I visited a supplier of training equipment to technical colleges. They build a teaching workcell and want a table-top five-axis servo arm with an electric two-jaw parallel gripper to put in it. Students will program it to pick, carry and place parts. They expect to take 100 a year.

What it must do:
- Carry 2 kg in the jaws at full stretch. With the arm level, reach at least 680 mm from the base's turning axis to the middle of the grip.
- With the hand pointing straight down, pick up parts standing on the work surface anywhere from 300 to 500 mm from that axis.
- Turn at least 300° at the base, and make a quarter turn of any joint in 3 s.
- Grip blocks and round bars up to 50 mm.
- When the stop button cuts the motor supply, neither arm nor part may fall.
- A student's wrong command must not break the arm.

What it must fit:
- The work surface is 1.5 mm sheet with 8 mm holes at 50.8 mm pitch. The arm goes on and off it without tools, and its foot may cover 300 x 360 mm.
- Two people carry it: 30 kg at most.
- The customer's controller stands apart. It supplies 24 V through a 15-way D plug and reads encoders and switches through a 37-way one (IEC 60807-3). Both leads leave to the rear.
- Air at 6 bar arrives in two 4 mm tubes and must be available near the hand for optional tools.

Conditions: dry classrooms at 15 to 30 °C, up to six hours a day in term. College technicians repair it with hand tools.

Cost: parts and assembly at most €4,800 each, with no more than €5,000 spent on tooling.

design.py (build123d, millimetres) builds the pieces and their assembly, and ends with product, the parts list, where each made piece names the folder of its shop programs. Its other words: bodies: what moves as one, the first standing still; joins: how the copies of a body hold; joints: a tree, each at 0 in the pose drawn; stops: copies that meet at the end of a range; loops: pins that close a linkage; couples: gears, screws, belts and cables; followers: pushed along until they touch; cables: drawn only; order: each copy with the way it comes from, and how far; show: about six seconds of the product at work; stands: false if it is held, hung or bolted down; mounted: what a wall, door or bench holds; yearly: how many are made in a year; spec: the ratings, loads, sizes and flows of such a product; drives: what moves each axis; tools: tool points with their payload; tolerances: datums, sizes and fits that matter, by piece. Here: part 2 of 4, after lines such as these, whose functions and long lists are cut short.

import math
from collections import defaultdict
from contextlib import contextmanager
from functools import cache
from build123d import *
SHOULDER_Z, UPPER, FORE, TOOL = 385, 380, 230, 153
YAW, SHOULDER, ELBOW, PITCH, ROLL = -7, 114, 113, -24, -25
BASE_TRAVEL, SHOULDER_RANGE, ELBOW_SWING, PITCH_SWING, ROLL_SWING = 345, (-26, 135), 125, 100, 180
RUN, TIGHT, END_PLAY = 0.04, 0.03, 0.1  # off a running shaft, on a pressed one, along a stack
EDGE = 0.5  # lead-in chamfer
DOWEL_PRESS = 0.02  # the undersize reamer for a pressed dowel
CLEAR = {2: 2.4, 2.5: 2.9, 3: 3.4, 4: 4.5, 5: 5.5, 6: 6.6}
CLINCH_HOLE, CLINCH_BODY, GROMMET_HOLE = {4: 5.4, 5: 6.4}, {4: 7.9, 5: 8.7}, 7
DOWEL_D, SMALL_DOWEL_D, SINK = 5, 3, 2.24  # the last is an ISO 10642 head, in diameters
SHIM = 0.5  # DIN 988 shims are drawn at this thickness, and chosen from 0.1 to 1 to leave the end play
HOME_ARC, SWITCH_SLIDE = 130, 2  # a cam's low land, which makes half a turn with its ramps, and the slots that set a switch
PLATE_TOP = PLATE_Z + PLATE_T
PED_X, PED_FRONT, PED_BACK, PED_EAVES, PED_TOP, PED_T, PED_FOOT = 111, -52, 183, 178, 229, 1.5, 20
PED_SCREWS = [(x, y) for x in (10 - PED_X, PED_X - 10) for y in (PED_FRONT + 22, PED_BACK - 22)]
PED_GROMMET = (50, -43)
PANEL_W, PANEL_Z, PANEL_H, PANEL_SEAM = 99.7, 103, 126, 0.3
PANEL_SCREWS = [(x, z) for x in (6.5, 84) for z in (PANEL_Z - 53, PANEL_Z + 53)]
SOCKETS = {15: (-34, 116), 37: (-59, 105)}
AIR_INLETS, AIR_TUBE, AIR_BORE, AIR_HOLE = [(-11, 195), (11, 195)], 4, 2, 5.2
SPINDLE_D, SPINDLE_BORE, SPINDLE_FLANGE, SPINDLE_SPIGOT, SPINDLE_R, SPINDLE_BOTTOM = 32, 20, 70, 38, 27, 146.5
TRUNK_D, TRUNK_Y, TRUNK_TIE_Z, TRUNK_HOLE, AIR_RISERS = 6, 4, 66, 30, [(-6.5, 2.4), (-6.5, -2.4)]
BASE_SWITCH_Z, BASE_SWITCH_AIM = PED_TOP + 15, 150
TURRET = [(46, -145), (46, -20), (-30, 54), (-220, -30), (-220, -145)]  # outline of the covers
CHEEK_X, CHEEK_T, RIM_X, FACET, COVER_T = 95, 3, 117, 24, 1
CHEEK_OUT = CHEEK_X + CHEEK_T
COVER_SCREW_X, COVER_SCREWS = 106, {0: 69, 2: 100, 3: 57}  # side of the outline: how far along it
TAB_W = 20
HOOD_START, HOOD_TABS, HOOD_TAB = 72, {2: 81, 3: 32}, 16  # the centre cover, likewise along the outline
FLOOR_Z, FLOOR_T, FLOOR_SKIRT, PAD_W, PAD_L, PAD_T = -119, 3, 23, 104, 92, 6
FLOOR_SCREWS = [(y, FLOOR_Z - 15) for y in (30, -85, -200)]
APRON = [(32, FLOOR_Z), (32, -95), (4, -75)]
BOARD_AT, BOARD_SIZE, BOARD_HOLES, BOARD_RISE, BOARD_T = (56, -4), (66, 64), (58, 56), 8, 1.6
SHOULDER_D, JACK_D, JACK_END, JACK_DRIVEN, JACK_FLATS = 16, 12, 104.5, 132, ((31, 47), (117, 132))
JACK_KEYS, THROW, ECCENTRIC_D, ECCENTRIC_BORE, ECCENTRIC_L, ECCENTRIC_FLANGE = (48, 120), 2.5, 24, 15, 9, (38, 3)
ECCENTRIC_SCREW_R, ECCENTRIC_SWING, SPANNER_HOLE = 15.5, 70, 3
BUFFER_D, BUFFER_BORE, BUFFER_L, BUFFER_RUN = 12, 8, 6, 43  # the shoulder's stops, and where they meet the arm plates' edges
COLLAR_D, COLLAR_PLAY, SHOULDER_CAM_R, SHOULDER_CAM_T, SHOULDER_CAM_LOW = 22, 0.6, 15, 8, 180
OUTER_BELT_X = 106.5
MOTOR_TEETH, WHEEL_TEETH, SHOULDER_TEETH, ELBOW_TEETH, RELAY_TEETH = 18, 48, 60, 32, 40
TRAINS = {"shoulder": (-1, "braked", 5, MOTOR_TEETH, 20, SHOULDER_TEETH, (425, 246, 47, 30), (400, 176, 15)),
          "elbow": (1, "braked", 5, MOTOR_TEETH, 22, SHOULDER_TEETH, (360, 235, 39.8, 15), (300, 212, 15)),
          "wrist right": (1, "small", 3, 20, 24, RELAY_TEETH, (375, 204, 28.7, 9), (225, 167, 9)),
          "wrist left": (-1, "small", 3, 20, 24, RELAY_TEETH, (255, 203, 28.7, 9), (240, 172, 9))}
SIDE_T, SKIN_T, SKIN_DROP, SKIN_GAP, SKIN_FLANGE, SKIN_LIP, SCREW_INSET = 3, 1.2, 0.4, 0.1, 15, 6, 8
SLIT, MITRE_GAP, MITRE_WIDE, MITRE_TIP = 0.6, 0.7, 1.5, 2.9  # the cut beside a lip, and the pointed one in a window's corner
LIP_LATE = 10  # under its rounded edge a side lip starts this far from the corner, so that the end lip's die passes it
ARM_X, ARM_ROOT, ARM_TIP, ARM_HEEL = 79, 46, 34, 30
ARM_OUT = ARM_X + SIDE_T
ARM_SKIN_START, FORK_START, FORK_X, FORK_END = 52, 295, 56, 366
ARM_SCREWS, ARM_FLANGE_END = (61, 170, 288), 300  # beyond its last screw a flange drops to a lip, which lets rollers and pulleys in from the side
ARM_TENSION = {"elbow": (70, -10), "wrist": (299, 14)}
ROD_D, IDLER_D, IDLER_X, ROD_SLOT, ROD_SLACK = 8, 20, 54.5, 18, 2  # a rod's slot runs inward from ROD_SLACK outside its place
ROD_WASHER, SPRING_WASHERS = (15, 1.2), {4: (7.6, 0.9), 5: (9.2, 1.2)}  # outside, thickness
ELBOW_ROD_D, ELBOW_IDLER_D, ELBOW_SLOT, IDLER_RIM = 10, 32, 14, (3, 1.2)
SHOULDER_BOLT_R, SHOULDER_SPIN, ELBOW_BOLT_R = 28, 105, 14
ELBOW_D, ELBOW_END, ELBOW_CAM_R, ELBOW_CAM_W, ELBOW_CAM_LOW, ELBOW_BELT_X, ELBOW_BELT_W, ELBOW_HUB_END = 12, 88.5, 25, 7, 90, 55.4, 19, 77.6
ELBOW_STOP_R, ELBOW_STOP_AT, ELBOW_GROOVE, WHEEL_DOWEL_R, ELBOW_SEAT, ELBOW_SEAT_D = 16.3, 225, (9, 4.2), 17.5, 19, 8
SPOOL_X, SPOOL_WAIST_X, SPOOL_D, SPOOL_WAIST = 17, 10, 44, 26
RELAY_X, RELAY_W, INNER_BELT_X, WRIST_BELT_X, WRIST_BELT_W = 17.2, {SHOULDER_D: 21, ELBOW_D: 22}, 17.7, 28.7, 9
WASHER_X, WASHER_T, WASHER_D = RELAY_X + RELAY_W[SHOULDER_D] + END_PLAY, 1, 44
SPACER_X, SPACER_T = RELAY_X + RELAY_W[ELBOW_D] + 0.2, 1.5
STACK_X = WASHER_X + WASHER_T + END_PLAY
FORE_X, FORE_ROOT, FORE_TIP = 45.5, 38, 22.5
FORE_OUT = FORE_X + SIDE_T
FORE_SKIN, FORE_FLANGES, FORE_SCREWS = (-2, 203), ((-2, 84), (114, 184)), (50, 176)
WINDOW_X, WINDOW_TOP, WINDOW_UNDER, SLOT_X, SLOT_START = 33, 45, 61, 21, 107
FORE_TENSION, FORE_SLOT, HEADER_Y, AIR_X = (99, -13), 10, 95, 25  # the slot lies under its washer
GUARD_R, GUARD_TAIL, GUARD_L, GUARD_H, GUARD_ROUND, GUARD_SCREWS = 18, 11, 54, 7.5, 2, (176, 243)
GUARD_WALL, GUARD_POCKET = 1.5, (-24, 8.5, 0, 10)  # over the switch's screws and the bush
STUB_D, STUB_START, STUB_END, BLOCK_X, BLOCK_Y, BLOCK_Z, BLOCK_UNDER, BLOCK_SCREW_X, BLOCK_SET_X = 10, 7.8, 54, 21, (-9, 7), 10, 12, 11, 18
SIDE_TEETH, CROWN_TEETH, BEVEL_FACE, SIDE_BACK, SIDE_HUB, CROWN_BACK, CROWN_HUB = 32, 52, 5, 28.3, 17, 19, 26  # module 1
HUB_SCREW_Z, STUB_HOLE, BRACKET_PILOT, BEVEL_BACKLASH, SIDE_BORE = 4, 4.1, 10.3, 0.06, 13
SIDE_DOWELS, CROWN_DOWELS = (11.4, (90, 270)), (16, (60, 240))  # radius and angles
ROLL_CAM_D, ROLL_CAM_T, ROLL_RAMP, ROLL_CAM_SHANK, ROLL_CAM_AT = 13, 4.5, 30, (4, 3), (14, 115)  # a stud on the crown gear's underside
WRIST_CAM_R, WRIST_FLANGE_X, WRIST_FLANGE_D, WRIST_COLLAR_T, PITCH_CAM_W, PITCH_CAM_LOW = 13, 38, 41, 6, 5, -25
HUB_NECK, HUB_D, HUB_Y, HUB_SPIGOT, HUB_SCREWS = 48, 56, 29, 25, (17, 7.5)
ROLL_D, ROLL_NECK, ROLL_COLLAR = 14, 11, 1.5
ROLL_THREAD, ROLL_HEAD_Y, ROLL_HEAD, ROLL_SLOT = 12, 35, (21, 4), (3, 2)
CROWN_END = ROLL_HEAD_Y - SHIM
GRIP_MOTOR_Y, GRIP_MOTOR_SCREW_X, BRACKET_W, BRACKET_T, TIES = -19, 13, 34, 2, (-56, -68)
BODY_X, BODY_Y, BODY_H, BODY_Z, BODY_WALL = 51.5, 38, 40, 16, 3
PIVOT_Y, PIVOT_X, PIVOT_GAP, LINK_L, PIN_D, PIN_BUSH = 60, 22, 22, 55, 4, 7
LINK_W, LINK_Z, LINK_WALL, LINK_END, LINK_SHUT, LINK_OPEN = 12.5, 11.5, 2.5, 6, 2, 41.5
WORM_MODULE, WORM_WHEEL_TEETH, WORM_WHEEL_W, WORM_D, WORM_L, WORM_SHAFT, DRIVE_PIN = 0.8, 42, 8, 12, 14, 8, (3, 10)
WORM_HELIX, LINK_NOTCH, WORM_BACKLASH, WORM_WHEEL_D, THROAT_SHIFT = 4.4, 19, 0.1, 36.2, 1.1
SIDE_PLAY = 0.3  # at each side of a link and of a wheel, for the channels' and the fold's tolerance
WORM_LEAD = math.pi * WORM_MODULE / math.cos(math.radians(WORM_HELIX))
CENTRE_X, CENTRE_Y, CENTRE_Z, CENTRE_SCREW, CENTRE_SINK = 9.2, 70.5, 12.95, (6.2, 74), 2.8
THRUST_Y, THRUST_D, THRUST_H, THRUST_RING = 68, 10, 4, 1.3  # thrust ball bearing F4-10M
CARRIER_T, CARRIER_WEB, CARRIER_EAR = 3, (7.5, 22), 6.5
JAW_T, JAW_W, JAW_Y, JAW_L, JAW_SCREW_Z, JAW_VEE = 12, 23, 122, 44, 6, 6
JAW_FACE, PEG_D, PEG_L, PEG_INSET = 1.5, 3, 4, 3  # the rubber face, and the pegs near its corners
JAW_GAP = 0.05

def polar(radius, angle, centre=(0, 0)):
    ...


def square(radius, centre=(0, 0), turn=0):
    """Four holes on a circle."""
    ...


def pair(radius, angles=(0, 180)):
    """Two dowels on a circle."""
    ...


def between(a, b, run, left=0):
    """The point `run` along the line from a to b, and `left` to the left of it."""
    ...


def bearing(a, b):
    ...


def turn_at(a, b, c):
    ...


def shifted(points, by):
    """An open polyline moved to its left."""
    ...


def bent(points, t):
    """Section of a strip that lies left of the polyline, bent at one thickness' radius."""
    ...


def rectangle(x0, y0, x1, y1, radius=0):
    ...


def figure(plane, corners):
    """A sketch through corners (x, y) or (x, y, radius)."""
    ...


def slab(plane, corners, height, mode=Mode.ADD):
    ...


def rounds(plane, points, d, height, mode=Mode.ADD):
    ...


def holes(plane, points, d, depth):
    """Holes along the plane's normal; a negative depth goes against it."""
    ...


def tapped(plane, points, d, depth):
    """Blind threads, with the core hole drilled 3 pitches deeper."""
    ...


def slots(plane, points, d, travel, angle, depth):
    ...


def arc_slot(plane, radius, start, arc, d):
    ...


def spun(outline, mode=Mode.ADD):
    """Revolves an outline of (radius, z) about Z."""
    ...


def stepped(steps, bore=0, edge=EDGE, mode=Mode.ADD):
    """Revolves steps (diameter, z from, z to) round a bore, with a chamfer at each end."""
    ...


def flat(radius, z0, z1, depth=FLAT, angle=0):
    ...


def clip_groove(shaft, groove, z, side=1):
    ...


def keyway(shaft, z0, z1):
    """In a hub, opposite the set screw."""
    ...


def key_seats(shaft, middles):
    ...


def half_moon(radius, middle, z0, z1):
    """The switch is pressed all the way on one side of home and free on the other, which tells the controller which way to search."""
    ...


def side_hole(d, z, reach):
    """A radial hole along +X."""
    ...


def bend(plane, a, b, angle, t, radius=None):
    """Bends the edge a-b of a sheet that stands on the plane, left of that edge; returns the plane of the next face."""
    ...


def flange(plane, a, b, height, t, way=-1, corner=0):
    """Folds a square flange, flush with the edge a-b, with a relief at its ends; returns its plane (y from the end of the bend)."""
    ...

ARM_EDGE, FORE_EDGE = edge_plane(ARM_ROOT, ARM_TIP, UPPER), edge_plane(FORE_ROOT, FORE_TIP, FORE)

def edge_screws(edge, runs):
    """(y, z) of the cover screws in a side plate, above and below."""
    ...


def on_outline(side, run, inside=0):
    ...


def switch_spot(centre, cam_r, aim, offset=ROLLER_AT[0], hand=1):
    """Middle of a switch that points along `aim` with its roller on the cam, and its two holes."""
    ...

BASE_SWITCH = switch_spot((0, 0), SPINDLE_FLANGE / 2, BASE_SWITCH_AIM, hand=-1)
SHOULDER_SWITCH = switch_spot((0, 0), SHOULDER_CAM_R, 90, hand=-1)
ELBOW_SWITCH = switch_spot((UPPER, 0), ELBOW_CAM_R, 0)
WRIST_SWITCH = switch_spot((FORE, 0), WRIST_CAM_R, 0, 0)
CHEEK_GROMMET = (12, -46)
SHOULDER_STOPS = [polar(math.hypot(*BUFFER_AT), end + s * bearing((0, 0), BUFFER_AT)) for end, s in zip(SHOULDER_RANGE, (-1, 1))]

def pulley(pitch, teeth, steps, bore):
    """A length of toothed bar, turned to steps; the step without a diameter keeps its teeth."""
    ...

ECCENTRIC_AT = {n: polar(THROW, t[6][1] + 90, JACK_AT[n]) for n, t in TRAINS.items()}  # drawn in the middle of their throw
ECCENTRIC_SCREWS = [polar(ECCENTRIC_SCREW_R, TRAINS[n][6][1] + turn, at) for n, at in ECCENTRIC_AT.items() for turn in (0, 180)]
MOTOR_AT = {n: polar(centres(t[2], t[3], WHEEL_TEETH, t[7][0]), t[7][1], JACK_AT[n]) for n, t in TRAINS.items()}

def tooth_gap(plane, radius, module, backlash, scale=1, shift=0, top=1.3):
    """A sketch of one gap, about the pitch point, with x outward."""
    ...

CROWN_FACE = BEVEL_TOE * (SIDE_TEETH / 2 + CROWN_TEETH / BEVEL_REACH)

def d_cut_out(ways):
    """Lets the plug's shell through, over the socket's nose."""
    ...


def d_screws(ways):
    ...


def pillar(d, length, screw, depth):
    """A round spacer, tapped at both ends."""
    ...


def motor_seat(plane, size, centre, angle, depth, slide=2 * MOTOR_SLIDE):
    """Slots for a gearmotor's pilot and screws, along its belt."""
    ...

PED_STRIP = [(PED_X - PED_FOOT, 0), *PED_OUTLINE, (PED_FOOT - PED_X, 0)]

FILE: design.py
def make_pedestal_wrap():
    top = Plane.XY.offset(PED_TOP - PLATE_TOP)
    with BuildPart() as wrap:
        slab(Plane.XZ.offset(-PED_BACK), bent(PED_STRIP, PED_T), PED_BACK - PED_FRONT)
        holes(top, [(0, 0)], SPINDLE_FLANGE + 2, -PED_T)
        slots(top, BASE_SWITCH[1], CLEAR[2], 1.5 * SWITCH_SLIDE, BASE_SWITCH_AIM, -PED_T)
        holes(top, [PED_GROMMET], GROMMET_HOLE, -PED_T)
        holes(Plane.XY, PED_SCREWS, CLINCH_HOLE[4], PED_T)
    return wrap.part


def end_wall():
    inside = shifted(PED_STRIP, PED_T)
    slab(Plane.XZ, [(inside[0][0], 0), inside[0], *[(*p, PED_T) for p in inside[1:-1]], inside[-1], (inside[-1][0], 0)], -PED_T)


def make_pedestal_front():
    with BuildPart() as wall:
        end_wall()
    return wall.part


def make_pedestal_back():
    with BuildPart() as wall:
        end_wall()
        slab(Plane.XZ, rectangle(-76, PANEL_Z - PLATE_TOP - 43, 76, PANEL_Z - PLATE_TOP + 43, 4), -PED_T, Mode.SUBTRACT)
        holes(Plane.XZ, [(s * x, z - PLATE_TOP) for s in (-1, 1) for x, z in PANEL_SCREWS], CLINCH_HOLE[4], -PED_T)
        holes(Plane.XZ, [(x, z - PLATE_TOP) for x, z in AIR_INLETS], AIR_HOLE, -PED_T)
    return wall.part


def panel(side):
    slab(Plane.XZ, rectangle(side * PANEL_SEAM, -PANEL_H / 2, side * (PANEL_SEAM + PANEL_W), PANEL_H / 2, 1.5), -PED_T)
    holes(Plane.XZ, [(side * x, z - PANEL_Z) for x, z in PANEL_SCREWS], CLEAR[4], -PED_T)


def make_blank_panel():
    with BuildPart() as blank:
        panel(1)
    return blank.part


def make_socket_panel():
    with BuildPart() as plate:
        panel(-1)
        for ways, (x, z) in SOCKETS.items():
            seat = Plane((x, 0, z - PANEL_Z), x_dir=(0, 0, 1), z_dir=(0, 1, 0))
            slab(seat, d_cut_out(ways), PED_T, Mode.SUBTRACT)
            holes(seat, d_screws(ways), CLEAR[3], PED_T)
    return plate.part


# ================================================================ turret
BOARD_POSTS = [(BOARD_AT[0] + a * BOARD_HOLES[0] / 2, BOARD_AT[1] + b * BOARD_HOLES[1] / 2) for a in (-1, 1) for b in (-1, 1)]
APRON_RUN = math.dist(*APRON[1:]) / 2
HOOD_SCREWS = [on_outline(side, run, SCREW_INSET) for side, run in HOOD_TABS.items()] + [between(*APRON[1:], APRON_RUN, SCREW_INSET)]


def make_turret_pad():
    with BuildPart() as pad:
        slab(Plane.XY, rectangle(-PAD_W / 2, -PAD_L / 2, PAD_W / 2, PAD_L / 2, 4), PAD_T)
        holes(Plane.XY, [(0, 0)], SPINDLE_SPIGOT + 0.2, PAD_T)
        holes(Plane.XY, square(SPINDLE_R), CLEAR[6], PAD_T)
        holes(Plane.XY, pair(SPINDLE_R), DOWEL_D, PAD_T)
    return pad.part


def make_turret_floor():
    front, back, low = TURRET[0][0] - COVER_T - 0.3, TURRET[-1][0] + COVER_T + 0.3, -FLOOR_SKIRT
    with BuildPart() as floor:
        slab(Plane.XZ.offset(-front), bent([(CHEEK_X, low), (CHEEK_X, 0), (-CHEEK_X, 0), (-CHEEK_X, low)], FLOOR_T), front - back)
        holes(Plane.XY, [(0, 0)], TRUNK_HOLE, -FLOOR_T)
        holes(Plane.XY, square(SPINDLE_R), CLEAR[6], -FLOOR_T)
        holes(Plane.XY, pair(SPINDLE_R), DOWEL_D, -FLOOR_T)
        holes(Plane.XY, BOARD_POSTS, 3, -FLOOR_T)
        holes(Plane.YZ.offset(-CHEEK_X), [(y, z - FLOOR_Z) for y, z in FLOOR_SCREWS], CLINCH_HOLE[5], 2 * CHEEK_X)
    return floor.part


def cheek(side):
    """The plate stands on x = 0 and its tabs point outward."""
    inside = Plane.YZ if side > 0 else Plane.YZ.offset(-CHEEK_T)
    outline = shifted([TURRET[-1], *TURRET, TURRET[0]], COVER_T + 0.3)[1:-1]
    slab(inside, [(*p, 3) for p in outline], CHEEK_T)
    for edge, run in COVER_SCREWS.items():
        tab = flange(inside, on_outline(edge, run - TAB_W / 2, COVER_T), on_outline(edge, run + TAB_W / 2, COVER_T), RIM_X - CHEEK_X - 2, CHEEK_T, side, corner=3)
        holes(tab, [(0, COVER_SCREW_X - CHEEK_X - 2 * CHEEK_T)], CLINCH_HOLE[4], CHEEK_T)
    holes(inside, [(0, 0)], SHOULDER_D + 4, CHEEK_T)
    holes(inside, list(ECCENTRIC_AT.values()), ECCENTRIC_D, CHEEK_T)
    holes(inside, ECCENTRIC_SCREWS, 3, CHEEK_T)
    holes(inside, FLOOR_SCREWS + SHOULDER_STOPS, CLEAR[5], CHEEK_T)
    holes(inside, HOOD_SCREWS, CLEAR[4], CHEEK_T)
    for name, train in TRAINS.items():
        if train[0] == side:
            motor_seat(inside, train[1], MOTOR_AT[name], train[7][1], CHEEK_T)
    return inside


def make_right_cheek():
    with BuildPart() as plate:
        cheek(1)
    return plate.part


def make_left_cheek():
    with BuildPart() as plate:
        inside = cheek(-1)
        holes(inside, SHOULDER_SWITCH[1], 2, CHEEK_T)
        holes(inside, [CHEEK_GROMMET], GROMMET_HOLE, CHEEK_T)
    return plate.part


def side_cover():
    """The right-hand cover: a flat face, four facets that go on as the rim, and a floor."""
    t, gap, ring = COVER_T, 0.1, [TURRET[-1], *TURRET, TURRET[0]]
    back, lean = 2 * t * math.tan(math.pi / 8), math.sqrt(0.5)  # set-back of a 45 degree bend
    face = Plane.YZ.offset(RIM_X + FACET - t - CHEEK_X)
    corners = shifted(TURRET, FACET + back)
    corners[0], corners[-1] = ((y, z + 2 * t) for y, z in (corners[0], corners[-1]))
    slab(face, corners, t)
    slope, rim = FACET / lean - 2 * back, RIM_X - CHEEK_X - back - 0.2
    for k in range(4):
        a, b = TURRET[k], TURRET[k + 1]
        length = math.dist(a, b)
        mitre = [math.tan(math.radians(turn_at(*ring[n:n + 3]) / 2)) if 0 < n < 4 else 0 for n in (k, k + 1)]
        ends = lambda inset: (inset * mitre[0] + gap, length - inset * mitre[1] - gap)
        root = [u + s * t * (0.5 if m else 2.5) for u, s, m in zip(ends(FACET + back), (1, -1), mitre)]
        facet = bend(face, between(a, b, root[0], FACET + back), between(a, b, root[1], FACET + back), -45, t)
        middle = sum(root) / 2
        low, high, eave = ends(FACET - back * lean + t * lean), ends(back * lean + t * lean), ends(t)
        slab(facet, [(middle - low[1], 0), (middle - low[0], 0), (middle - high[0], slope), (middle - high[1], slope)], t)
        wall = bend(facet, (middle - high[0], slope), (middle - high[1], slope), -45, t)
        middle = sum(high) / 2
        slab(wall, rectangle(middle - eave[1], 0, middle - eave[0], rim), t)
        if k in COVER_SCREWS:
            holes(wall, [(middle - COVER_SCREWS[k], RIM_X - back - COVER_SCREW_X)], CLEAR[4], t)
    half = (TURRET[0][0] - TURRET[-1][0]) / 2
    floor = bend(face, between(corners[-1], corners[0], t / 2), between(corners[0], corners[-1], t / 2), -90, t)
    near, far, deep = half - FACET - back - t / 2, half - t - 0.2, RIM_X + FACET - CHEEK_X - 2 * t - 0.2
    knee = [(near, 0), (near, 1), (far, far - near + 1), (far, deep)]
    slab(floor, knee + [(-x, y) for x, y in knee[::-1]], t)


@cache
def make_right_cover():
    with BuildPart() as cover:
        side_cover()  # the corners are drawn as folded, 0.2 open, without their dressed welds
    return cover.part


def make_left_cover():
    with BuildPart() as cover:
        add(make_right_cover())
        mirror(about=Plane.YZ, mode=Mode.REPLACE)
    return cover.part


def strip_plane(a, b):
    """The plane under the face a-b of a turret cover: x across, y from a."""
    ahead = Vector(0, b[0] - a[0], b[1] - a[1]).normalized()
    return Plane((0, *between(a, b, 0, COVER_T)), x_dir=(-1, 0, 0), z_dir=Vector(-1, 0, 0).cross(ahead))


def cover_tabs(plane, run):
    for s in (1, -1):
        tab = flange(plane, (s * CHEEK_X, run - s * HOOD_TAB / 2), (s * CHEEK_X, run + s * HOOD_TAB / 2), HOOD_TAB, COVER_T, corner=2)
        holes(tab, [(0, SCREW_INSET - 2 * COVER_T)], CLINCH_HOLE[4], COVER_T)


def make_centre_cover():
    strip = [on_outline(2, HOOD_START - 2, 8), on_outline(2, HOOD_START - 2), *TURRET[3:]]
    with BuildPart() as cover:
        slab(Plane.YZ.offset(0.2 - CHEEK_X), bent(strip, COVER_T), 2 * CHEEK_X - 0.4)
        for side, run in HOOD_TABS.items():
            cover_tabs(strip_plane(*TURRET[side:side + 2]), run)
    return cover.part


def make_front_cover():
    with BuildPart() as cover:
        slab(Plane.YZ.offset(0.2 - CHEEK_X), bent(APRON, COVER_T), 2 * CHEEK_X - 0.4)
        cover_tabs(strip_plane(*APRON[1:]), APRON_RUN)
    return cover.part


def make_junction_board():
    with BuildPart() as board:
        slab(Plane.XY, rectangle(-BOARD_SIZE[0] / 2, -BOARD_SIZE[1] / 2, BOARD_SIZE[0] / 2, BOARD_SIZE[1] / 2), BOARD_T)
        holes(Plane.XY, [(x - BOARD_AT[0], y - BOARD_AT[1]) for x, y in BOARD_POSTS], 3.2, BOARD_T)
    return board.part


JACK_CLIP_X = CHEEK_OUT + ECCENTRIC_FLANGE[1] + END_PLAY
WHEEL_HUB, WHEEL_BOSS = 9.5, OUTER_BELT_X - 1 - JACK_CLIP_X


def eccentric_slots():
    return [arc_slot(Plane.XY, ECCENTRIC_SCREW_R, middle - ECCENTRIC_SWING, 2 * ECCENTRIC_SWING, CLEAR[3]) for middle in (90, 270)]


def make_eccentric():
    """Carries a jackshaft's bush. A shaft's two are turned alike with a pin spanner, which moves it 2.3 each way, and are locked before its wheel goes on.
    Drawn out of the cheeks, they leave the shaft 6 of play to lift a belt over the pinion's flange."""
    d, t = ECCENTRIC_FLANGE
    with BuildPart() as eccentric:
        stepped([(d, -t, 0), (ECCENTRIC_D - RUN, 0, ECCENTRIC_L)])
        holes(Plane.XY.offset(-t), [(THROW, 0)], ECCENTRIC_BORE, t + ECCENTRIC_L)
        holes(Plane.XY, pair(ECCENTRIC_SCREW_R), SPANNER_HOLE, -t)
        for slot in eccentric_slots():
            extrude(slot, t, dir=(0, 0, -1), mode=Mode.SUBTRACT)
    return eccentric.part


STOP_L = CHEEK_X - ARM_X + 1


def make_shoulder_stop():
    with BuildPart() as post:
        stepped([(BUFFER_D, 0, STOP_L - BUFFER_L), (BUFFER_BORE, STOP_L - BUFFER_L, STOP_L)])
        tapped(Plane.XY, [(0, 0)], 5, 9)
    return post.part


def make_jackshaft():
    """The clip is at the idle end, so that no groove carries torque. The wrist's two run without their keys."""
    with BuildPart() as shaft:
        stepped([(JACK_D - RUN, -JACK_END, JACK_DRIVEN)])
        clip_groove(JACK_D, 8, -JACK_CLIP_X, -1)
        for z0, z1 in JACK_FLATS:
            flat(JACK_D / 2, z0, z1)
        key_seats(JACK_D, JACK_KEYS)
    return shaft.part

def jack_wheel(pitch, width):
    pulley(pitch, WHEEL_TEETH, [(20, -WHEEL_BOSS, 0), (None, 0, width + 2), (28, width + 2, width + 2 + WHEEL_HUB)], JACK_D)
    side_hole(5, width + 2 + WHEEL_HUB / 2, 14)


def make_large_jack_wheel():
    with BuildPart() as wheel:
        jack_wheel(5, 15)
        keyway(JACK_D, -WHEEL_BOSS, 15 + 2 + WHEEL_HUB)
    return wheel.part


def make_small_jack_wheel():
    with BuildPart() as wheel:
        jack_wheel(3, 9)
    return wheel.part


SHOULDER_BUSH_END = CHEEK_OUT + 0.5
SHOULDER_CLIP_X = SHOULDER_BUSH_END + END_PLAY
SHOULDER_SCREW_X = -43


def make_shoulder_shaft():
    low = -SHOULDER_CLIP_X - SHOULDER_CAM_T
    with BuildPart() as shaft:
        stepped([(SHOULDER_D - RUN, low, SHOULDER_CLIP_X + 4)])
        clip_groove(SHOULDER_D, 12, SHOULDER_CLIP_X)
        flat(SHOULDER_D / 2, low, low + SHOULDER_CAM_T - 1)
        flat(SHOULDER_D / 2, SHOULDER_SCREW_X - 5, SHOULDER_SCREW_X + 5)
    return shaft.part


def make_shoulder_collar():
    with BuildPart() as collar:
        stepped([(COLLAR_D, 0, CHEEK_X - 3 - ARM_OUT - COLLAR_PLAY)], SHOULDER_D + 0.1)
    return collar.part


def make_shoulder_cam():
    """Home is at 80 degrees. Slid up to the bush, the cam also sets the arm's end play."""
    with BuildPart() as cam:
        stepped([(2 * SHOULDER_CAM_R, 0, SHOULDER_CAM_T)], SHOULDER_D)
        side_hole(4, SHOULDER_CAM_T / 2, SHOULDER_CAM_R)
        half_moon(SHOULDER_CAM_R, SHOULDER_CAM_LOW, 0, SHOULDER_CAM_T)
    return cam.part


# ================================================================ upper arm
SHOULDER_DOWELS = pair(SHOULDER_BOLT_R, (SHOULDER_SPIN, SHOULDER_SPIN + 180))
SHOULDER_PULLEY_W = ARM_X - TRAINS["shoulder"][6][2] + 0.5


def make_shoulder_pulley():
    wide = SHOULDER_PULLEY_W
    with BuildPart() as wheel:
        pulley(5, SHOULDER_TEETH, [(68, 0, 1), (None, 1, wide), (34, wide, ARM_X - STACK_X)], SHOULDER_D)
        tapped(Plane.XY, square(SHOULDER_BOLT_R), 5, 12)
        holes(Plane.XY, pair(SHOULDER_BOLT_R), DOWEL_D - DOWEL_PRESS, wide)
        side_hole(4, ARM_X + SHOULDER_SCREW_X, 17)
    return wheel.part


DOUBLE_X = ELBOW_BELT_X - 0.2
ELBOW_WHEEL_W, DOUBLE_W = DOUBLE_X - STACK_X, ARM_X - WASHER_T - 2 * END_PLAY - DOUBLE_X


def stop_groove():
    """The head of an M5 screw in the arm's plate runs in it, and ends the elbow's travel."""
    spare = math.degrees((ELBOW_GROOVE[0] - 8.5 - 0.04) / 2 / ELBOW_STOP_R)
    return arc_slot(Plane.XY.offset(DOUBLE_W), ELBOW_STOP_R, ELBOW_STOP_AT + ELBOW - ELBOW_SWING + spare, 2 * (ELBOW_SWING - spare), ELBOW_GROOVE[0])


def make_double_pulley():
    """The small half, which drives the arm's belt; the elbow wheel is dowelled to it on a common bush."""
    with BuildPart() as wheel:
        pulley(5, ELBOW_TEETH, [(None, 0, DOUBLE_W)], SHOULDER_D + 4)
        holes(Plane.XY, pair(WHEEL_DOWEL_R), DOWEL_D - DOWEL_PRESS, DOUBLE_W)
        extrude(stop_groove(), ELBOW_GROOVE[1], dir=(0, 0, -1), mode=Mode.SUBTRACT)
    return wheel.part


def make_elbow_wheel():
    with BuildPart() as wheel:
        pulley(5, SHOULDER_TEETH, [(None, 0, ELBOW_WHEEL_W)], SHOULDER_D + 4)
        holes(Plane.XY, pair(WHEEL_DOWEL_R), DOWEL_D - DOWEL_PRESS, ELBOW_WHEEL_W)
    return wheel.part


def relay_pulley(shaft):
    pulley(3, RELAY_TEETH, [(None, 0, RELAY_W[shaft])], shaft + 4)


def make_shoulder_relay():
    with BuildPart() as wheel:
        relay_pulley(SHOULDER_D)
    return wheel.part


def make_elbow_relay():
    with BuildPart() as wheel:
        relay_pulley(ELBOW_D)
    return wheel.part


def spool(shaft):
    stepped([(SPOOL_D, -SPOOL_X, -SPOOL_WAIST_X), (SPOOL_WAIST, -SPOOL_WAIST_X, SPOOL_WAIST_X), (SPOOL_D, SPOOL_WAIST_X, SPOOL_X)], shaft + 0.1)


def make_shoulder_spool():
    with BuildPart() as drum:
        spool(SHOULDER_D)
    return drum.part


def make_elbow_spool():
    with BuildPart() as drum:
        spool(ELBOW_D)
    return drum.part


def make_belt_washer():
    with BuildPart() as washer:
        rounds(Plane.XY, [(0, 0)], WASHER_D, WASHER_T)
        holes(Plane.XY, [(0, 0)], SHOULDER_D + 0.3, WASHER_T)
    return washer.part


def make_elbow_spacer():
    with BuildPart() as spacer:
        stepped([(WASHER_D, 0, SPACER_T), (18, SPACER_T, FORE_X - SPACER_X - END_PLAY)], ELBOW_D + 0.1, 0.3)
    return spacer.part


def rod_slot(at, screw, travel, slack=ROD_SLACK):
    y, z = at
    slots(Plane.YZ, [(y, z - math.copysign(travel / 2 - slack, z))], CLEAR[screw], travel, 90, SIDE_T)


def arm_plate():
    heel = ARM_EDGE.from_local_coords((0, -ARM_HEEL - 1, SKIN_DROP + SKIN_T))
    tip = ARM_EDGE.from_local_coords((0, math.sqrt(UPPER**2 - (ARM_ROOT - ARM_TIP) ** 2), SKIN_DROP + SKIN_T))
    with BuildSketch(Plane.YZ) as outline:
        with BuildLine():
            Polyline((tip.Y, tip.Z), (heel.Y, heel.Z), (heel.Y, -heel.Z), (tip.Y, -tip.Z))
            ThreePointArc((tip.Y, -tip.Z), (UPPER + ARM_TIP, 0), (tip.Y, tip.Z))
        make_face()
        fillet(outline.vertices().group_by(Axis.X)[0], 12)
    extrude(outline.sketch, SIDE_T, dir=(1, 0, 0))
    holes(Plane.YZ, [(0, 0)], SHOULDER_D, SIDE_T)
    holes(Plane.YZ, [(UPPER, 0)], ELBOW_D + 4, SIDE_T)
    holes(Plane.YZ, edge_screws(ARM_EDGE, ARM_SCREWS), CLEAR[4], SIDE_T)
    rod_slot(ARM_TENSION["elbow"], 5, ELBOW_SLOT)
    rod_slot(ARM_TENSION["wrist"], 4, ROD_SLOT)


def make_right_arm_plate():
    with BuildPart() as plate:
        arm_plate()
        holes(Plane.YZ, [polar(ELBOW_STOP_R, ELBOW_STOP_AT)], 5, SIDE_T)
    return plate.part


def make_left_arm_plate():
    with BuildPart() as plate:
        arm_plate()
        holes(Plane.YZ, square(SHOULDER_BOLT_R, turn=SHOULDER_SPIN), CLEAR[5], SIDE_T)
        holes(Plane.YZ, SHOULDER_DOWELS, DOWEL_D, SIDE_T)
        holes(Plane.YZ, ELBOW_SWITCH[1], 2, SIDE_T)
    return plate.part


def lip(edge, a, b, ends):
    """Folds down the edge a-b of a link's cover and returns the lip's plane. An end is "free", is parted from the edge beyond it by a "slit", or is a mitre that starts so far in."""
    t, length, leg = SKIN_T, math.dist(a, b), SKIN_LIP - 2 * SKIN_T
    slab(edge, [between(a, b, u, v) for u, v, _ in rectangle(0, -1, length, 2 * t)], t, Mode.SUBTRACT)
    face, outline = bend(edge, between(a, b, 0, 2 * t), between(a, b, length, 2 * t), -90, t), []
    for s, end in zip((1, -1), ends):
        if end == "slit":
            slots(edge, [between(a, b, length / 2 - s * (length + SLIT) / 2, t)], SLIT, 3 * t - SLIT, bearing(a, b) + 90, t)
        top, foot = (0, 0) if end in ("free", "slit") else (end, end + leg)
        outline += [(s * (length / 2 - top), 0), (s * (length / 2 - foot), leg, 1)][::s]
    slab(face, outline, t)
    return face


def screw_flange(edge, x, run, ends, screws, until=None):
    """The flanges on both sides of a link's cover, with holes for clinch nuts. From `until` on they are only lips."""
    deep, low = SKIN_FLANGE - 2 * SKIN_T, SKIN_LIP - 2 * SKIN_T
    tail = [(until - deep + low, deep, 6), (until, low, 0), (until, 0, 0)] if until else [(run[1], deep, 6), (run[1], 0, 0)]
    for s in (1, -1):
        a, b = run[::s]
        face, along = lip(edge, (s * x, a), (s * x, b), ends[::s]), lambda y: s * (sum(run) / 2 - y)
        slab(face, [(along(y), *rest) for y, *rest in [(run[0], 0, 0), (run[0], deep, 6), *tail]], SKIN_T)
        holes(face, [(along(y), SCREW_INSET - 2 * SKIN_T) for y in screws], CLINCH_HOLE[4], SKIN_T)


def window_lips(edge, x, root, end, tips="free"):
    """Mitred lips down the end and both sides of an opening that runs from `root` to `end`."""
    way, gap = math.copysign(1, end - root), MITRE_GAP
    relief = [(-gap, -gap, 0), (-gap, MITRE_WIDE, 0), (MITRE_TIP, MITRE_TIP, SLIT / 2), (MITRE_WIDE, -gap, 0)]
    for s in (1, -1):
        slab(edge, [(s * (x + u), root - way * v, r) for u, v, r in relief], SKIN_T, Mode.SUBTRACT)
    lip(edge, (way * (x - gap), root), (-way * (x - gap), root), (0, 0))
    lip(edge, (way * x, end), (way * x, root + way * gap), (tips, LIP_LATE))
    lip(edge, (-way * x, root + way * gap), (-way * x, end), (LIP_LATE, tips))


def make_arm_cover():
    """One sheet covers both faces of the arm, and is rolled round the tips of its fork."""
    x, end = ARM_X - SKIN_GAP, math.sqrt(UPPER**2 - (ARM_ROOT - ARM_TIP) ** 2)
    wrap = 2 * math.degrees(math.acos((ARM_ROOT - ARM_TIP) / UPPER))
    with BuildPart() as cover:
        slab(ARM_EDGE, [(-x, ARM_SKIN_START), (x, ARM_SKIN_START), (x, end), (FORK_X, end), (FORK_X, FORK_START), (-FORK_X, FORK_START), (-FORK_X, end), (-x, end)], SKIN_T)
        screw_flange(ARM_EDGE, ARM_X, (ARM_SKIN_START, FORK_END), ("free", "slit"), ARM_SCREWS, ARM_FLANGE_END)
        window_lips(ARM_EDGE, FORK_X, FORK_START, FORK_END, "slit")
        mirror(about=Plane.XY)
        for a, b in ((x, FORK_X), (-FORK_X, -x)):
            bend(ARM_EDGE, (a, end), (b, end), -wrap, SKIN_T, ARM_TIP - SKIN_DROP - SKIN_T)
    return cover.part


ELBOW_ROD_X, SHORT_IDLER_X = ARM_X - ROD_WASHER[1], ELBOW_BELT_X - 0.3 - IDLER_RIM[1]


def make_arm_tension_rod():
    """Each wrist belt has its own roller, since the two run opposite ways in roll. They are a matched pair, and each is set by its own end of the rod."""
    with BuildPart() as rod:
        pillar(ROD_D, 2 * ARM_X, 4, 10)
        for side in (-1, 1):
            clip_groove(ROD_D, 6, ARM_X + side * (IDLER_X + END_PLAY), side)
    return rod.part


def make_elbow_tension_rod():
    """It stands between wide washers, which spread its screws' 6 kN beside the slots."""
    with BuildPart() as rod:
        pillar(ELBOW_ROD_D, 2 * ELBOW_ROD_X, 5, 13)
        clip_groove(ELBOW_ROD_D, 8, ELBOW_ROD_X + SHORT_IDLER_X - END_PLAY, -1)
    return rod.part


def make_forearm_tension_rod():
    with BuildPart() as rod:
        pillar(ROD_D, 2 * FORE_X, 4, 10)
    return rod.part


def make_long_idler():
    with BuildPart() as roller:
        stepped([(IDLER_D, 0, IDLER_X - END_PLAY)], ROD_D + 0.2)
    return roller.part


def make_forearm_idler():
    with BuildPart() as roller:
        stepped([(IDLER_D, 0, FORE_X - 0.3 - END_PLAY)], ROD_D + 0.2)
    return roller.part


def make_short_idler():
    """Its rims keep the elbow's belt in line."""
    (high, t), length = IDLER_RIM, ELBOW_ROD_X - 0.2 - SHORT_IDLER_X
    rim, end = ELBOW_IDLER_D + 2 * high, t + ELBOW_BELT_W + 0.6
    with BuildPart() as roller:
        stepped([(rim, 0, t), (ELBOW_IDLER_D, t, end), (rim, end, end + t), (ROD_WASHER[0], end + t, length)], ELBOW_ROD_D + 0.2, 0.3)
    return roller.part


# ================================================================ forearm
ELBOW_CLIP_X, ELBOW_HUB_W, ELBOW_SCREW_Z = ARM_OUT + 3 + SHIM + END_PLAY, ELBOW_HUB_END - FORE_OUT, 4


def make_elbow_shaft():
    with BuildPart() as shaft:
        stepped([(ELBOW_D - RUN, -ELBOW_END, ELBOW_END)])
        for side in (-1, 1):
            clip_groove(ELBOW_D, 8, side * ELBOW_CLIP_X, side)
        flat(ELBOW_D / 2, -FORE_OUT - ELBOW_SCREW_Z - 5, -FORE_OUT - ELBOW_SCREW_Z + 5)
    return shaft.part


def hub_bolt_holes():
    """An elbow hub goes on when the forearm stands in the fork, so it is screwed from outside."""
    holes(Plane.XY, square(ELBOW_BOLT_R), CLEAR[4], ELBOW_HUB_W)
    holes(Plane.XY.offset(ELBOW_SEAT), square(ELBOW_BOLT_R), ELBOW_SEAT_D, ELBOW_HUB_W)


def make_elbow_pulley():
    with BuildPart() as wheel:
        pulley(5, ELBOW_TEETH, [(None, 0, ELBOW_HUB_W - 1), (19, ELBOW_HUB_W - 1, ELBOW_HUB_W)], ELBOW_D)
        hub_bolt_holes()
        holes(Plane.XY, pair(ELBOW_BOLT_R), DOWEL_D - DOWEL_PRESS, ELBOW_HUB_W - 1)
    return wheel.part


def make_elbow_cam():
    with BuildPart() as cam:
        stepped([(2 * ELBOW_CAM_R, 0, ELBOW_HUB_W)], ELBOW_D)
        hub_bolt_holes()
        side_hole(4, ELBOW_SCREW_Z, ELBOW_CAM_R)
        half_moon(ELBOW_CAM_R, ELBOW_CAM_LOW, ELBOW_HUB_W - ELBOW_CAM_W, ELBOW_HUB_W)
    return cam.part


def link_outline(plane, a, ra, b, rb):
    """A sketch round two circles on the x axis."""
    angle = math.degrees(math.acos((ra - rb) / (b - a)))
    with BuildSketch(plane) as outline:
        with BuildLine():
            ThreePointArc(polar(ra, angle, (a, 0)), (a - ra, 0), polar(ra, -angle, (a, 0)))
            ThreePointArc(polar(rb, -angle, (b, 0)), (b + rb, 0), polar(rb, angle, (b, 0)))
            for s in (-1, 1):
                Line(polar(ra, s * angle, (a, 0)), polar(rb, s * angle, (b, 0)))
        make_face()
    return outline.sketch


def forearm_plate():
    extrude(link_outline(Plane.YZ, 0, FORE_ROOT, FORE, FORE_TIP), SIDE_T, dir=(1, 0, 0))
    holes(Plane.YZ, [(0, 0)], ELBOW_D, SIDE_T)
    holes(Plane.YZ, [(FORE, 0)], STUB_D + 4, SIDE_T)
    holes(Plane.YZ, square(ELBOW_BOLT_R), CLINCH_HOLE[4], SIDE_T)
    holes(Plane.YZ, edge_screws(FORE_EDGE, FORE_SCREWS), CLEAR[4], SIDE_T)
    rod_slot(FORE_TENSION, 4, FORE_SLOT, FORE_SLOT / 2)


def make_right_forearm_plate():
    with BuildPart() as plate:
        forearm_plate()
        holes(Plane.YZ, pair(ELBOW_BOLT_R), DOWEL_D, SIDE_T)
    return plate.part


def make_left_forearm_plate():
    with BuildPart() as plate:
        forearm_plate()
        slots(Plane.YZ, WRIST_SWITCH[1], CLEAR[2], SWITCH_SLIDE, 0, SIDE_T)
        holes(Plane.YZ, [(y, 0) for y in GUARD_SCREWS], 3, SIDE_T)
    return plate.part


def forearm_cover(window):
    x, (start, end) = FORE_X - SKIN_GAP, FORE_SKIN
    half = [(WINDOW_X, window), (WINDOW_X, start), (x, start), (x, end), (SLOT_X, end), (SLOT_X, SLOT_START)]
    slab(FORE_EDGE, half + [(-u, v) for u, v in half[::-1]], SKIN_T)
    for run, first, screw in zip(FORE_FLANGES, ("free", "slit"), FORE_SCREWS):
        screw_flange(FORE_EDGE, FORE_X, run, (first, "slit"), [screw])
    window_lips(FORE_EDGE, WINDOW_X, window, start)
    window_lips(FORE_EDGE, SLOT_X, SLOT_START, end)


HEADER_SEAT = FORE_EDGE.shift_origin(FORE_EDGE.from_local_coords((0, HEADER_Y)))


def make_header_cover():
    with BuildPart() as cover:
        forearm_cover(WINDOW_TOP)
        slab(HEADER_SEAT, d_cut_out(15), SKIN_T, Mode.SUBTRACT)
        holes(HEADER_SEAT, d_screws(15), CLEAR[3], SKIN_T)
        holes(HEADER_SEAT, [(-AIR_X, 0), (AIR_X, 0)], AIR_HOLE, SKIN_T)
    return cover.part


def make_plain_cover():
    with BuildPart() as cover:
        forearm_cover(WINDOW_UNDER)
    return cover.part


def guard_outline():
    return link_outline(Plane.XY, -GUARD_L, GUARD_TAIL, 0, GUARD_R)


def make_wrist_guard():
    """Stands on z = 0, about the pitch axis."""
    with BuildPart() as guard:
        extrude(guard_outline(), GUARD_H)
        fillet(guard.edges().group_by(Axis.Z)[-1], GUARD_ROUND)
        extrude(link_outline(Plane.XY, *GUARD_POCKET), GUARD_H - GUARD_WALL, mode=Mode.SUBTRACT)
        holes(Plane.XY, [(y - FORE, 0) for y in GUARD_SCREWS], CLEAR[3], GUARD_H)
    return guard.part


# ================================================================ wrist
STUB_CLIP_X = FORE_OUT + 2.5 + SHIM + END_PLAY
SIDE_HUB_END, WRIST_COLLAR_X = SIDE_BACK + 8, WRIST_FLANGE_X + WASHER_T
ROLL_CAM_Y = CROWN_FACE - ROLL_CAM_T
ROLL_SWITCH = switch_spot((0, ROLL_CAM_Y), 0, 90)


def make_wrist_pulley():
    """Its z is the distance from the middle of the wrist."""
    with BuildPart() as wheel:
        pulley(3, RELAY_TEETH, [(None, SIDE_BACK, WRIST_FLANGE_X - 0.05)], STUB_D + 0.5)
        spun([(0, SIDE_BACK), (SIDE_HUB / 2 + 0.3, SIDE_BACK), (SIDE_HUB / 2, SIDE_BACK + 0.3), (SIDE_HUB / 2, SIDE_HUB_END + 0.2), (0, SIDE_HUB_END + 0.2)], Mode.SUBTRACT)
        holes(Plane.XY, pair(*SIDE_DOWELS), SMALL_DOWEL_D - DOWEL_PRESS, WRIST_FLANGE_X)
    return wheel.part


def make_wrist_washer():
    """Takes the side gear's thrust, and guides its belt."""
    with BuildPart() as washer:
        rounds(Plane.XY, [(0, 0)], WRIST_FLANGE_D, WASHER_T)
        holes(Plane.XY, [(0, 0)], STUB_D + 0.3, WASHER_T)
    return washer.part


def wrist_collar():
    """It is slid up until its gear has 0.05 of end play in full mesh, and locked on the stub's flat."""
    stepped([(2 * WRIST_CAM_R, 0, WRIST_COLLAR_T)], STUB_D, 0.3)
    side_hole(3, WRIST_COLLAR_T / 2, WRIST_CAM_R)


def make_wrist_collar():
    with BuildPart() as collar:
        wrist_collar()
    return collar.part


def make_pitch_cam():
    with BuildPart() as cam:
        wrist_collar()
        half_moon(WRIST_CAM_R, PITCH_CAM_LOW, WRIST_COLLAR_T - PITCH_CAM_W, WRIST_COLLAR_T)
    return cam.part


def make_roll_cam():
    """A cone with its tip on z = 0, pressed into the crown gear. It passes the switch once in a turn of the hand."""
    tip, rim, (d, length) = 0.4, ROLL_CAM_D / 2, ROLL_CAM_SHANK
    shank, end = (d + TIGHT) / 2, ROLL_CAM_T + length
    with BuildPart() as cam:
        spun([(0, 0), (tip, 0), (rim, (rim - tip) * math.tan(math.radians(ROLL_RAMP))), (rim, ROLL_CAM_T), (shank, ROLL_CAM_T), (shank, end - 0.3), (shank - 0.3, end), (0, end)])
    return cam.part


def make_pitch_block():
    with BuildPart() as block:
        slab(Plane.XY.offset(-BLOCK_UNDER), rectangle(-BLOCK_X, BLOCK_Y[0], BLOCK_X, BLOCK_Y[1]), BLOCK_UNDER + BLOCK_Z)
        holes(Plane.XZ.offset(-BLOCK_Y[1]), [(0, 0)], ROLL_THREAD, BLOCK_Y[1] - BLOCK_Y[0])
        for s in (-1, 1):  # two blind seats, which leave the thread whole; the stubs' play takes up their offset
            for d, beyond in ((STUB_D, 0.2), (STUB_D - 0.2, 0.7)):  # reamed, and as drilled
                holes(Plane.YZ.offset(s * BLOCK_X), [(0, 0)], d, -s * (BLOCK_X - STUB_START + beyond))
        holes(Plane.XY, [(s * BLOCK_SCREW_X, 0) for s in (-1, 1)], 4, BLOCK_Z)
        holes(Plane.XY, [(s * BLOCK_SET_X, 0) for s in (-1, 1)], 3, BLOCK_Z)
        tapped(Plane.XY.offset(-BLOCK_UNDER), ROLL_SWITCH[1], 2, 4.5)
    return block.part


def make_stub():
    with BuildPart() as shaft:
        stepped([(STUB_D - RUN, STUB_START, STUB_END)])
        holes(Plane.YZ.offset(-STUB_D), [(0, BLOCK_SCREW_X)], STUB_HOLE, 2 * STUB_D)
        flat(STUB_D / 2, WRIST_COLLAR_X + 0.5, WRIST_COLLAR_X + WRIST_COLLAR_T - 0.5)
        clip_groove(STUB_D, 7, STUB_CLIP_X)
    return shaft.part


def make_motor_bracket():
    top, half = BLOCK_Z + BRACKET_T, BRACKET_W / 2
    with BuildPart() as bracket:
        slab(Plane.YZ.offset(-half), bent([(BLOCK_Y[1] - 1, top), (GRIP_MOTOR_Y, top), (GRIP_MOTOR_Y, -9)], BRACKET_T), BRACKET_W)
        holes(Plane.XY.offset(BLOCK_Z), [(s * BLOCK_SCREW_X, 0) for s in (-1, 1)], CLEAR[4], BRACKET_T)
        face = Plane.XZ.offset(-GRIP_MOTOR_Y)
        holes(face, [(0, 0)], BRACKET_PILOT, -BRACKET_T)
        holes(face, [(s * GRIP_MOTOR_SCREW_X, 0) for s in (-1, 1)], CLEAR[3], -BRACKET_T)
    return bracket.part


ROLL_END = ROLL_HEAD_Y + END_PLAY + ROLL_HEAD[1]


def make_roll_spindle():
    """The crown gear runs on it and thrusts against a hard shim under its head, whose thickness sets the mesh. A push on the hand goes through the worm's shaft."""
    face, head, journal = BLOCK_Y[1], ROLL_END - ROLL_HEAD[1], round(CROWN_FACE - 0.5)
    with BuildPart() as spindle:
        stepped([(ROLL_THREAD, BLOCK_Y[0] + 1, face - 2), (ROLL_THREAD - 1.5, face - 2, face), (ROLL_D - RUN, face, face + ROLL_COLLAR), (ROLL_NECK, face + ROLL_COLLAR, journal),
                 (ROLL_D - RUN, journal, head), (ROLL_HEAD[0], head, ROLL_END)], WORM_SHAFT + 0.3)
        holes(Plane.XY.offset(ROLL_END), [(0, 0)], WORM_SHAFT + 2, -9)
        slab(Plane.XY.offset(ROLL_END), rectangle(-ROLL_HEAD[0], -ROLL_SLOT[0] / 2, ROLL_HEAD[0], ROLL_SLOT[0] / 2), -ROLL_SLOT[1], Mode.SUBTRACT)  # for a broad driver
    return spindle.part


# ================================================================ gripper
HUB_HOLES = [(a * HUB_SCREWS[0], b * HUB_SCREWS[1]) for a in (-1, 1) for b in (-1, 1)]
PIVOTS = [(s * (PIVOT_X + k * PIVOT_GAP), PIVOT_Y) for s in (1, -1) for k in (0, 1)]
CENTRE_HOLES = [(s * CENTRE_SCREW[0], CENTRE_SCREW[1]) for s in (-1, 1)]
BODY_END, BODY_IN = BODY_Y + BODY_H, BODY_Z - BODY_WALL
KNUCKLE = polar(LINK_L, 90 + LINK_SHUT, (PIVOT_X, PIVOT_Y))
WEB_X = JAW_T + JAW_GAP - KNUCKLE[0]
JAW_SCREW_Y = sum(CARRIER_WEB) / 2


def make_gripper_hub():
    """The crown gear seats on its end, and the roll spindle's head lies in its bore."""
    with BuildPart() as hub:
        stepped([(HUB_NECK, CROWN_BACK, HUB_Y), (HUB_D, HUB_Y, BODY_Y), (HUB_SPIGOT - 0.1, BODY_Y, BODY_Y + 2.5)], ROLL_HEAD[0] + 1, 0.3)
        spun([(0, CROWN_BACK), (CROWN_HUB / 2 + 0.3, CROWN_BACK), (CROWN_HUB / 2, CROWN_BACK + 0.3), (CROWN_HUB / 2, CROWN_END + 0.5), (0, CROWN_END + 0.5)], Mode.SUBTRACT)
        tapped(Plane.XY.offset(BODY_Y), HUB_HOLES, 4, -9)
        holes(Plane.XY, pair(*CROWN_DOWELS), SMALL_DOWEL_D - DOWEL_PRESS, BODY_Y)
        side_hole(3, CROWN_BACK + HUB_SCREW_Z, HUB_NECK / 2)
    return hub.part


def make_gripper_body():
    with BuildPart() as body:
        slab(Plane.YZ.offset(-BODY_X), rectangle(BODY_Y, -BODY_Z, BODY_END, BODY_Z), 2 * BODY_X)
        slab(Plane.YZ.offset(-BODY_X), rectangle(BODY_Y + BODY_WALL, -BODY_IN, BODY_END, BODY_IN), 2 * BODY_X, Mode.SUBTRACT)
        holes(Plane.XZ.offset(-BODY_Y), [(0, 0)], HUB_SPIGOT, -BODY_WALL)
        holes(Plane.XZ.offset(-BODY_Y), HUB_HOLES, CLEAR[4], -BODY_WALL)
        holes(Plane.XY.offset(-BODY_Z), PIVOTS, PIN_BUSH, 2 * BODY_Z)
        for s in (-1, 1):
            with Locations(Plane((0, 0, s * BODY_Z), x_dir=(1, 0, 0), z_dir=(0, 0, s))):
                with Locations(*[(x, s * y) for x, y in CENTRE_HOLES]):
                    CounterSinkHole(CLEAR[2.5] / 2, CENTRE_SINK, BODY_WALL, 90)
                with Locations(*[(x, s * y) for x, y in PIVOTS]):
                    CounterSinkHole(PIN_BUSH / 2, PIN_BUSH / 2 + EDGE, BODY_WALL, 90)
    return body.part


CENTRE_HALF = [(CENTRE_X - 2.7, CENTRE_Y), (CENTRE_X, CENTRE_Y + 3), (CENTRE_X, BODY_END)]
CENTRE_OUTLINE = CENTRE_HALF + [(-x, y) for x, y in CENTRE_HALF[::-1]]


def make_centre_block():
    """Its chamfers lead it in between the channel's legs, which give to it as they are screwed down."""
    with BuildPart() as block:
        slab(Plane.XY.offset(-CENTRE_Z), CENTRE_OUTLINE, 2 * CENTRE_Z)
        chamfer(block.edges().filter_by(Axis.X).group_by(Axis.Y)[0], EDGE)
        holes(Plane.XZ.offset(-BODY_END), [(0, 0)], PIN_BUSH, BODY_END - CENTRE_Y)
        holes(Plane.XZ.offset(-THRUST_Y), [(0, 0)], THRUST_D + 0.1, -THRUST_H)
        for s in (-1, 1):
            tapped(Plane.XY.offset(s * CENTRE_Z), CENTRE_HOLES, 2.5, -s * 6.5)
    return block.part


WORM_TOP, WORM_COLLAR, WORM_SCREW_Y = GRIP_MOTOR_Y + BRACKET_T + 0.5, ROLL_END + 1 + SHIM + END_PLAY / 2, -12.7
WORM_DEPTH, WORM_ROOT_GAP = 2.25 * WORM_MODULE, 0.62
WHEEL_LEAD = 90 / WORM_WHEEL_TEETH  # a quarter of a tooth, so that one wheel suits both sides of the worm

def make_worm_shaft():
    start, foot = PIVOT_Y - WORM_L / 2, THRUST_Y
    root, over = WORM_D / 2 - WORM_DEPTH, WORM_D / 2 + 0.1
    wide = WORM_ROOT_GAP / 2 + (over - root) * math.tan(math.radians(20))
    with BuildPart() as turn:
        with BuildLine() as path:
            Helix(WORM_LEAD, WORM_LEAD, WORM_D / 2)
        sweep(figure(Plane.XZ, [(root, -WORM_ROOT_GAP / 2), (over, -wide), (over, wide), (root, WORM_ROOT_GAP / 2)]), path.line, is_frenet=True)
    with BuildPart() as shaft:
        stepped([(WORM_SHAFT - RUN, WORM_TOP, WORM_COLLAR), (WORM_D, WORM_COLLAR, WORM_COLLAR + 3), (WORM_SHAFT, WORM_COLLAR + 3, start), (WORM_D, start, start + WORM_L),
                 (WORM_SHAFT, start + WORM_L, foot), (PIN_D - RUN, foot, BODY_END)], edge=0.3)
        spun([(over, start + WORM_L), (root, start + WORM_L), (over, start + WORM_L - over + root)], Mode.SUBTRACT)
        for k in range(-4, 4):
            with Locations((0, 0, PIVOT_Y + k * WORM_LEAD)):
                add(turn.part, mode=Mode.SUBTRACT)
        spun([(0, WORM_TOP), (2.4, WORM_TOP), (2, WORM_TOP + 0.7), (2, WORM_TOP + 11), (0, WORM_TOP + 11)], Mode.SUBTRACT)
        side_hole(3, WORM_SCREW_Y, WORM_SHAFT)
    return shaft.part


def make_worm_wheel():
    """Hobbed with a throat, so that it bears along a line: 300 MPa at the rated grip. The gear maker reams both holes to order."""
    module = WORM_LEAD / math.pi
    radius, half, hub = module * WORM_WHEEL_TEETH / 2, WORM_WHEEL_W / 2, LINK_Z - LINK_WALL - SIDE_PLAY
    twist = math.degrees(math.tan(math.radians(WORM_HELIX)) / radius)
    section = lambda z: Plane((*polar(radius, z * twist), z), x_dir=(*polar(1, z * twist), 0))
    with BuildPart() as gap:
        loft([tooth_gap(section(s * (half + 0.1)), radius, WORM_MODULE, WORM_BACKLASH, shift=abs(s) * THROAT_SHIFT, top=(1.6, 1.1)[abs(s)]) for s in (-1, 0, 1)])
    with BuildPart() as wheel:
        stepped([(9, -hub, -half), (WORM_WHEEL_D, -half, half), (9, half, hub)], PIN_D, 0.3)
        Torus(PIVOT_X, PIVOT_X - radius - WORM_MODULE, mode=Mode.SUBTRACT)
        with PolarLocations(0, WORM_WHEEL_TEETH):
            add(gap.part, mode=Mode.SUBTRACT)
        holes(Plane.XY.offset(-half), [polar(DRIVE_PIN[1], 90 + WHEEL_LEAD)], DRIVE_PIN[0] - DOWEL_PRESS, WORM_WHEEL_W)
    return wheel.part


def finger_link():
    """A channel along y from its upper pin, with the web at +x."""
    slab(Plane.XY.offset(-LINK_Z), rectangle(-LINK_W / 2, -LINK_END, LINK_W / 2, LINK_L + LINK_END), 2 * LINK_Z)
    slab(Plane.XY.offset(LINK_WALL - LINK_Z), rectangle(-LINK_W / 2, -LINK_END, LINK_W / 2 - LINK_WALL, LINK_L + LINK_END), 2 * (LINK_Z - LINK_WALL), Mode.SUBTRACT)
    holes(Plane.XY.offset(-LINK_Z), [(0, 0), (0, LINK_L)], PIN_D - DOWEL_PRESS, 2 * LINK_Z)


def make_outer_link():
    with BuildPart() as link:
        finger_link()
    return link.part


def make_inner_link():
    room = LINK_Z - LINK_WALL
    with BuildPart() as link:
        finger_link()
        slab(Plane.YZ, [(-LINK_END, -room), (LINK_NOTCH, -room, 3.5), (LINK_NOTCH, room, 3.5), (-LINK_END, room)], LINK_W, Mode.SUBTRACT)  # lets the wheel through
        holes(Plane.XY.offset(-LINK_Z), [(0, DRIVE_PIN[1])], DRIVE_PIN[0] - DOWEL_PRESS, 2 * LINK_Z)
    return link.part


def make_finger_carrier():
    """About its inner pin, with the web at -x."""
    t, (y0, y1), ear = CARRIER_T, CARRIER_WEB, CARRIER_EAR
    root = WEB_X + 2 * t
    with BuildPart() as carrier:
        slab(Plane.XZ.offset(-y1), bent([(root + 1, BODY_Z), (WEB_X, BODY_Z), (WEB_X, -BODY_Z), (root + 1, -BODY_Z)], t), y1 - y0)
        for z in (-BODY_Z, BODY_IN):
            slab(Plane.XY.offset(z), [(root, y1), (root, y0), (root + 1, y0), (root + 1, y0 - 2), (-ear, y0 - 2, 4), (-ear, -ear, 6), (PIVOT_GAP + ear, -ear, 6), (PIVOT_GAP + ear, ear, 5), (root + 1, y1)], t)
        holes(Plane.XY.offset(-BODY_Z), [(0, 0), (PIVOT_GAP, 0)], PIN_BUSH, 2 * BODY_Z)
        holes(Plane.YZ.offset(WEB_X), [(JAW_SCREW_Y, s * JAW_SCREW_Z) for s in (-1, 1)], CLEAR[3], t)
    return carrier.part


JAW_PEGS = [(y, s * (JAW_W / 2 - PEG_INSET)) for y in (JAW_Y + PEG_INSET, JAW_Y + JAW_L - PEG_INSET) for s in (-1, 1)]


def jaw_vees(x, mode=Mode.SUBTRACT):
    """The crossed grooves, sunk from a face at x."""
    slab(Plane.XZ.offset(-JAW_Y - JAW_L), [(x, -JAW_VEE), (x + JAW_VEE, 0), (x, JAW_VEE)], JAW_L, mode)
    slab(Plane.XY.offset(-JAW_W / 2), [(x, TOOL - JAW_VEE), (x + JAW_VEE, TOOL), (x, TOOL + JAW_VEE)], JAW_W, mode)


def make_jaw():
    """The front of its rubber face is x = 0; y runs from the wrist centre."""
    with BuildPart() as jaw:
        slab(Plane.XY.offset(-JAW_W / 2), rectangle(JAW_FACE, JAW_Y, JAW_T, JAW_Y + JAW_L), JAW_W)
        jaw_vees(JAW_FACE)
        holes(Plane.YZ.offset(JAW_FACE), JAW_PEGS, PEG_D, PEG_L + 0.5)
        tapped(Plane.YZ.offset(JAW_T), [(KNUCKLE[1] + JAW_SCREW_Y, s * JAW_SCREW_Z) for s in (-1, 1)], 3, -6)
    return jaw.part


def make_jaw_face():
    """Lines the jaw and its grooves, which take the part's pull. Its pegs are pressed in with rubber glue."""
    with BuildPart() as face:
        slab(Plane.XY.offset(-JAW_W / 2), rectangle(0, JAW_Y, JAW_FACE, JAW_Y + JAW_L), JAW_W)
        jaw_vees(JAW_FACE, Mode.ADD)
        jaw_vees(0)
        rounds(Plane.YZ.offset(JAW_FACE), JAW_PEGS, PEG_D + 0.1, PEG_L)
    return face.part


# ================================================================ frames of the links
WORLD = Location()
BASE_AXIS = Rot(0, 0, YAW)
TURRET_AXES = BASE_AXIS * Pos(0, 0, SHOULDER_Z)
ARM = TURRET_AXES * Rot(SHOULDER, 0, 0)
FOREARM = ARM * Pos(0, UPPER, 0) * Rot(ELBOW, 0, 0)
WRIST = FOREARM * Pos(0, FORE, 0) * Rot(PITCH, 0, 0)
HAND = WRIST * Rot(0, ROLL, 0)
FLIP = Rot(0, 180, 0)
SIDES = {1: "right", -1: "left"}


def point(frame, *xyz):
    return [round(v, 4) for v in (frame * Pos(*xyz)).position]


def heading(frame, *xyz):
    return [round(v, 6) for v in (frame * Pos(*xyz)).position - frame.position]


def upright(frame, z, at=(0, 0), way=1, spin=0):
    """A place whose z runs along the frame's z."""
    return frame * Location(Plane((*at, z), x_dir=(*polar(1, spin), 0), z_dir=(0, 0, way)))


def across(frame, x, at=(0, 0), way=1, spin=0):
    """A place whose z runs along the frame's x; `at` is (y, z)."""
    return frame * Location(Plane((x, *at), x_dir=(0, *polar(1, spin)), z_dir=(way, 0, 0)))
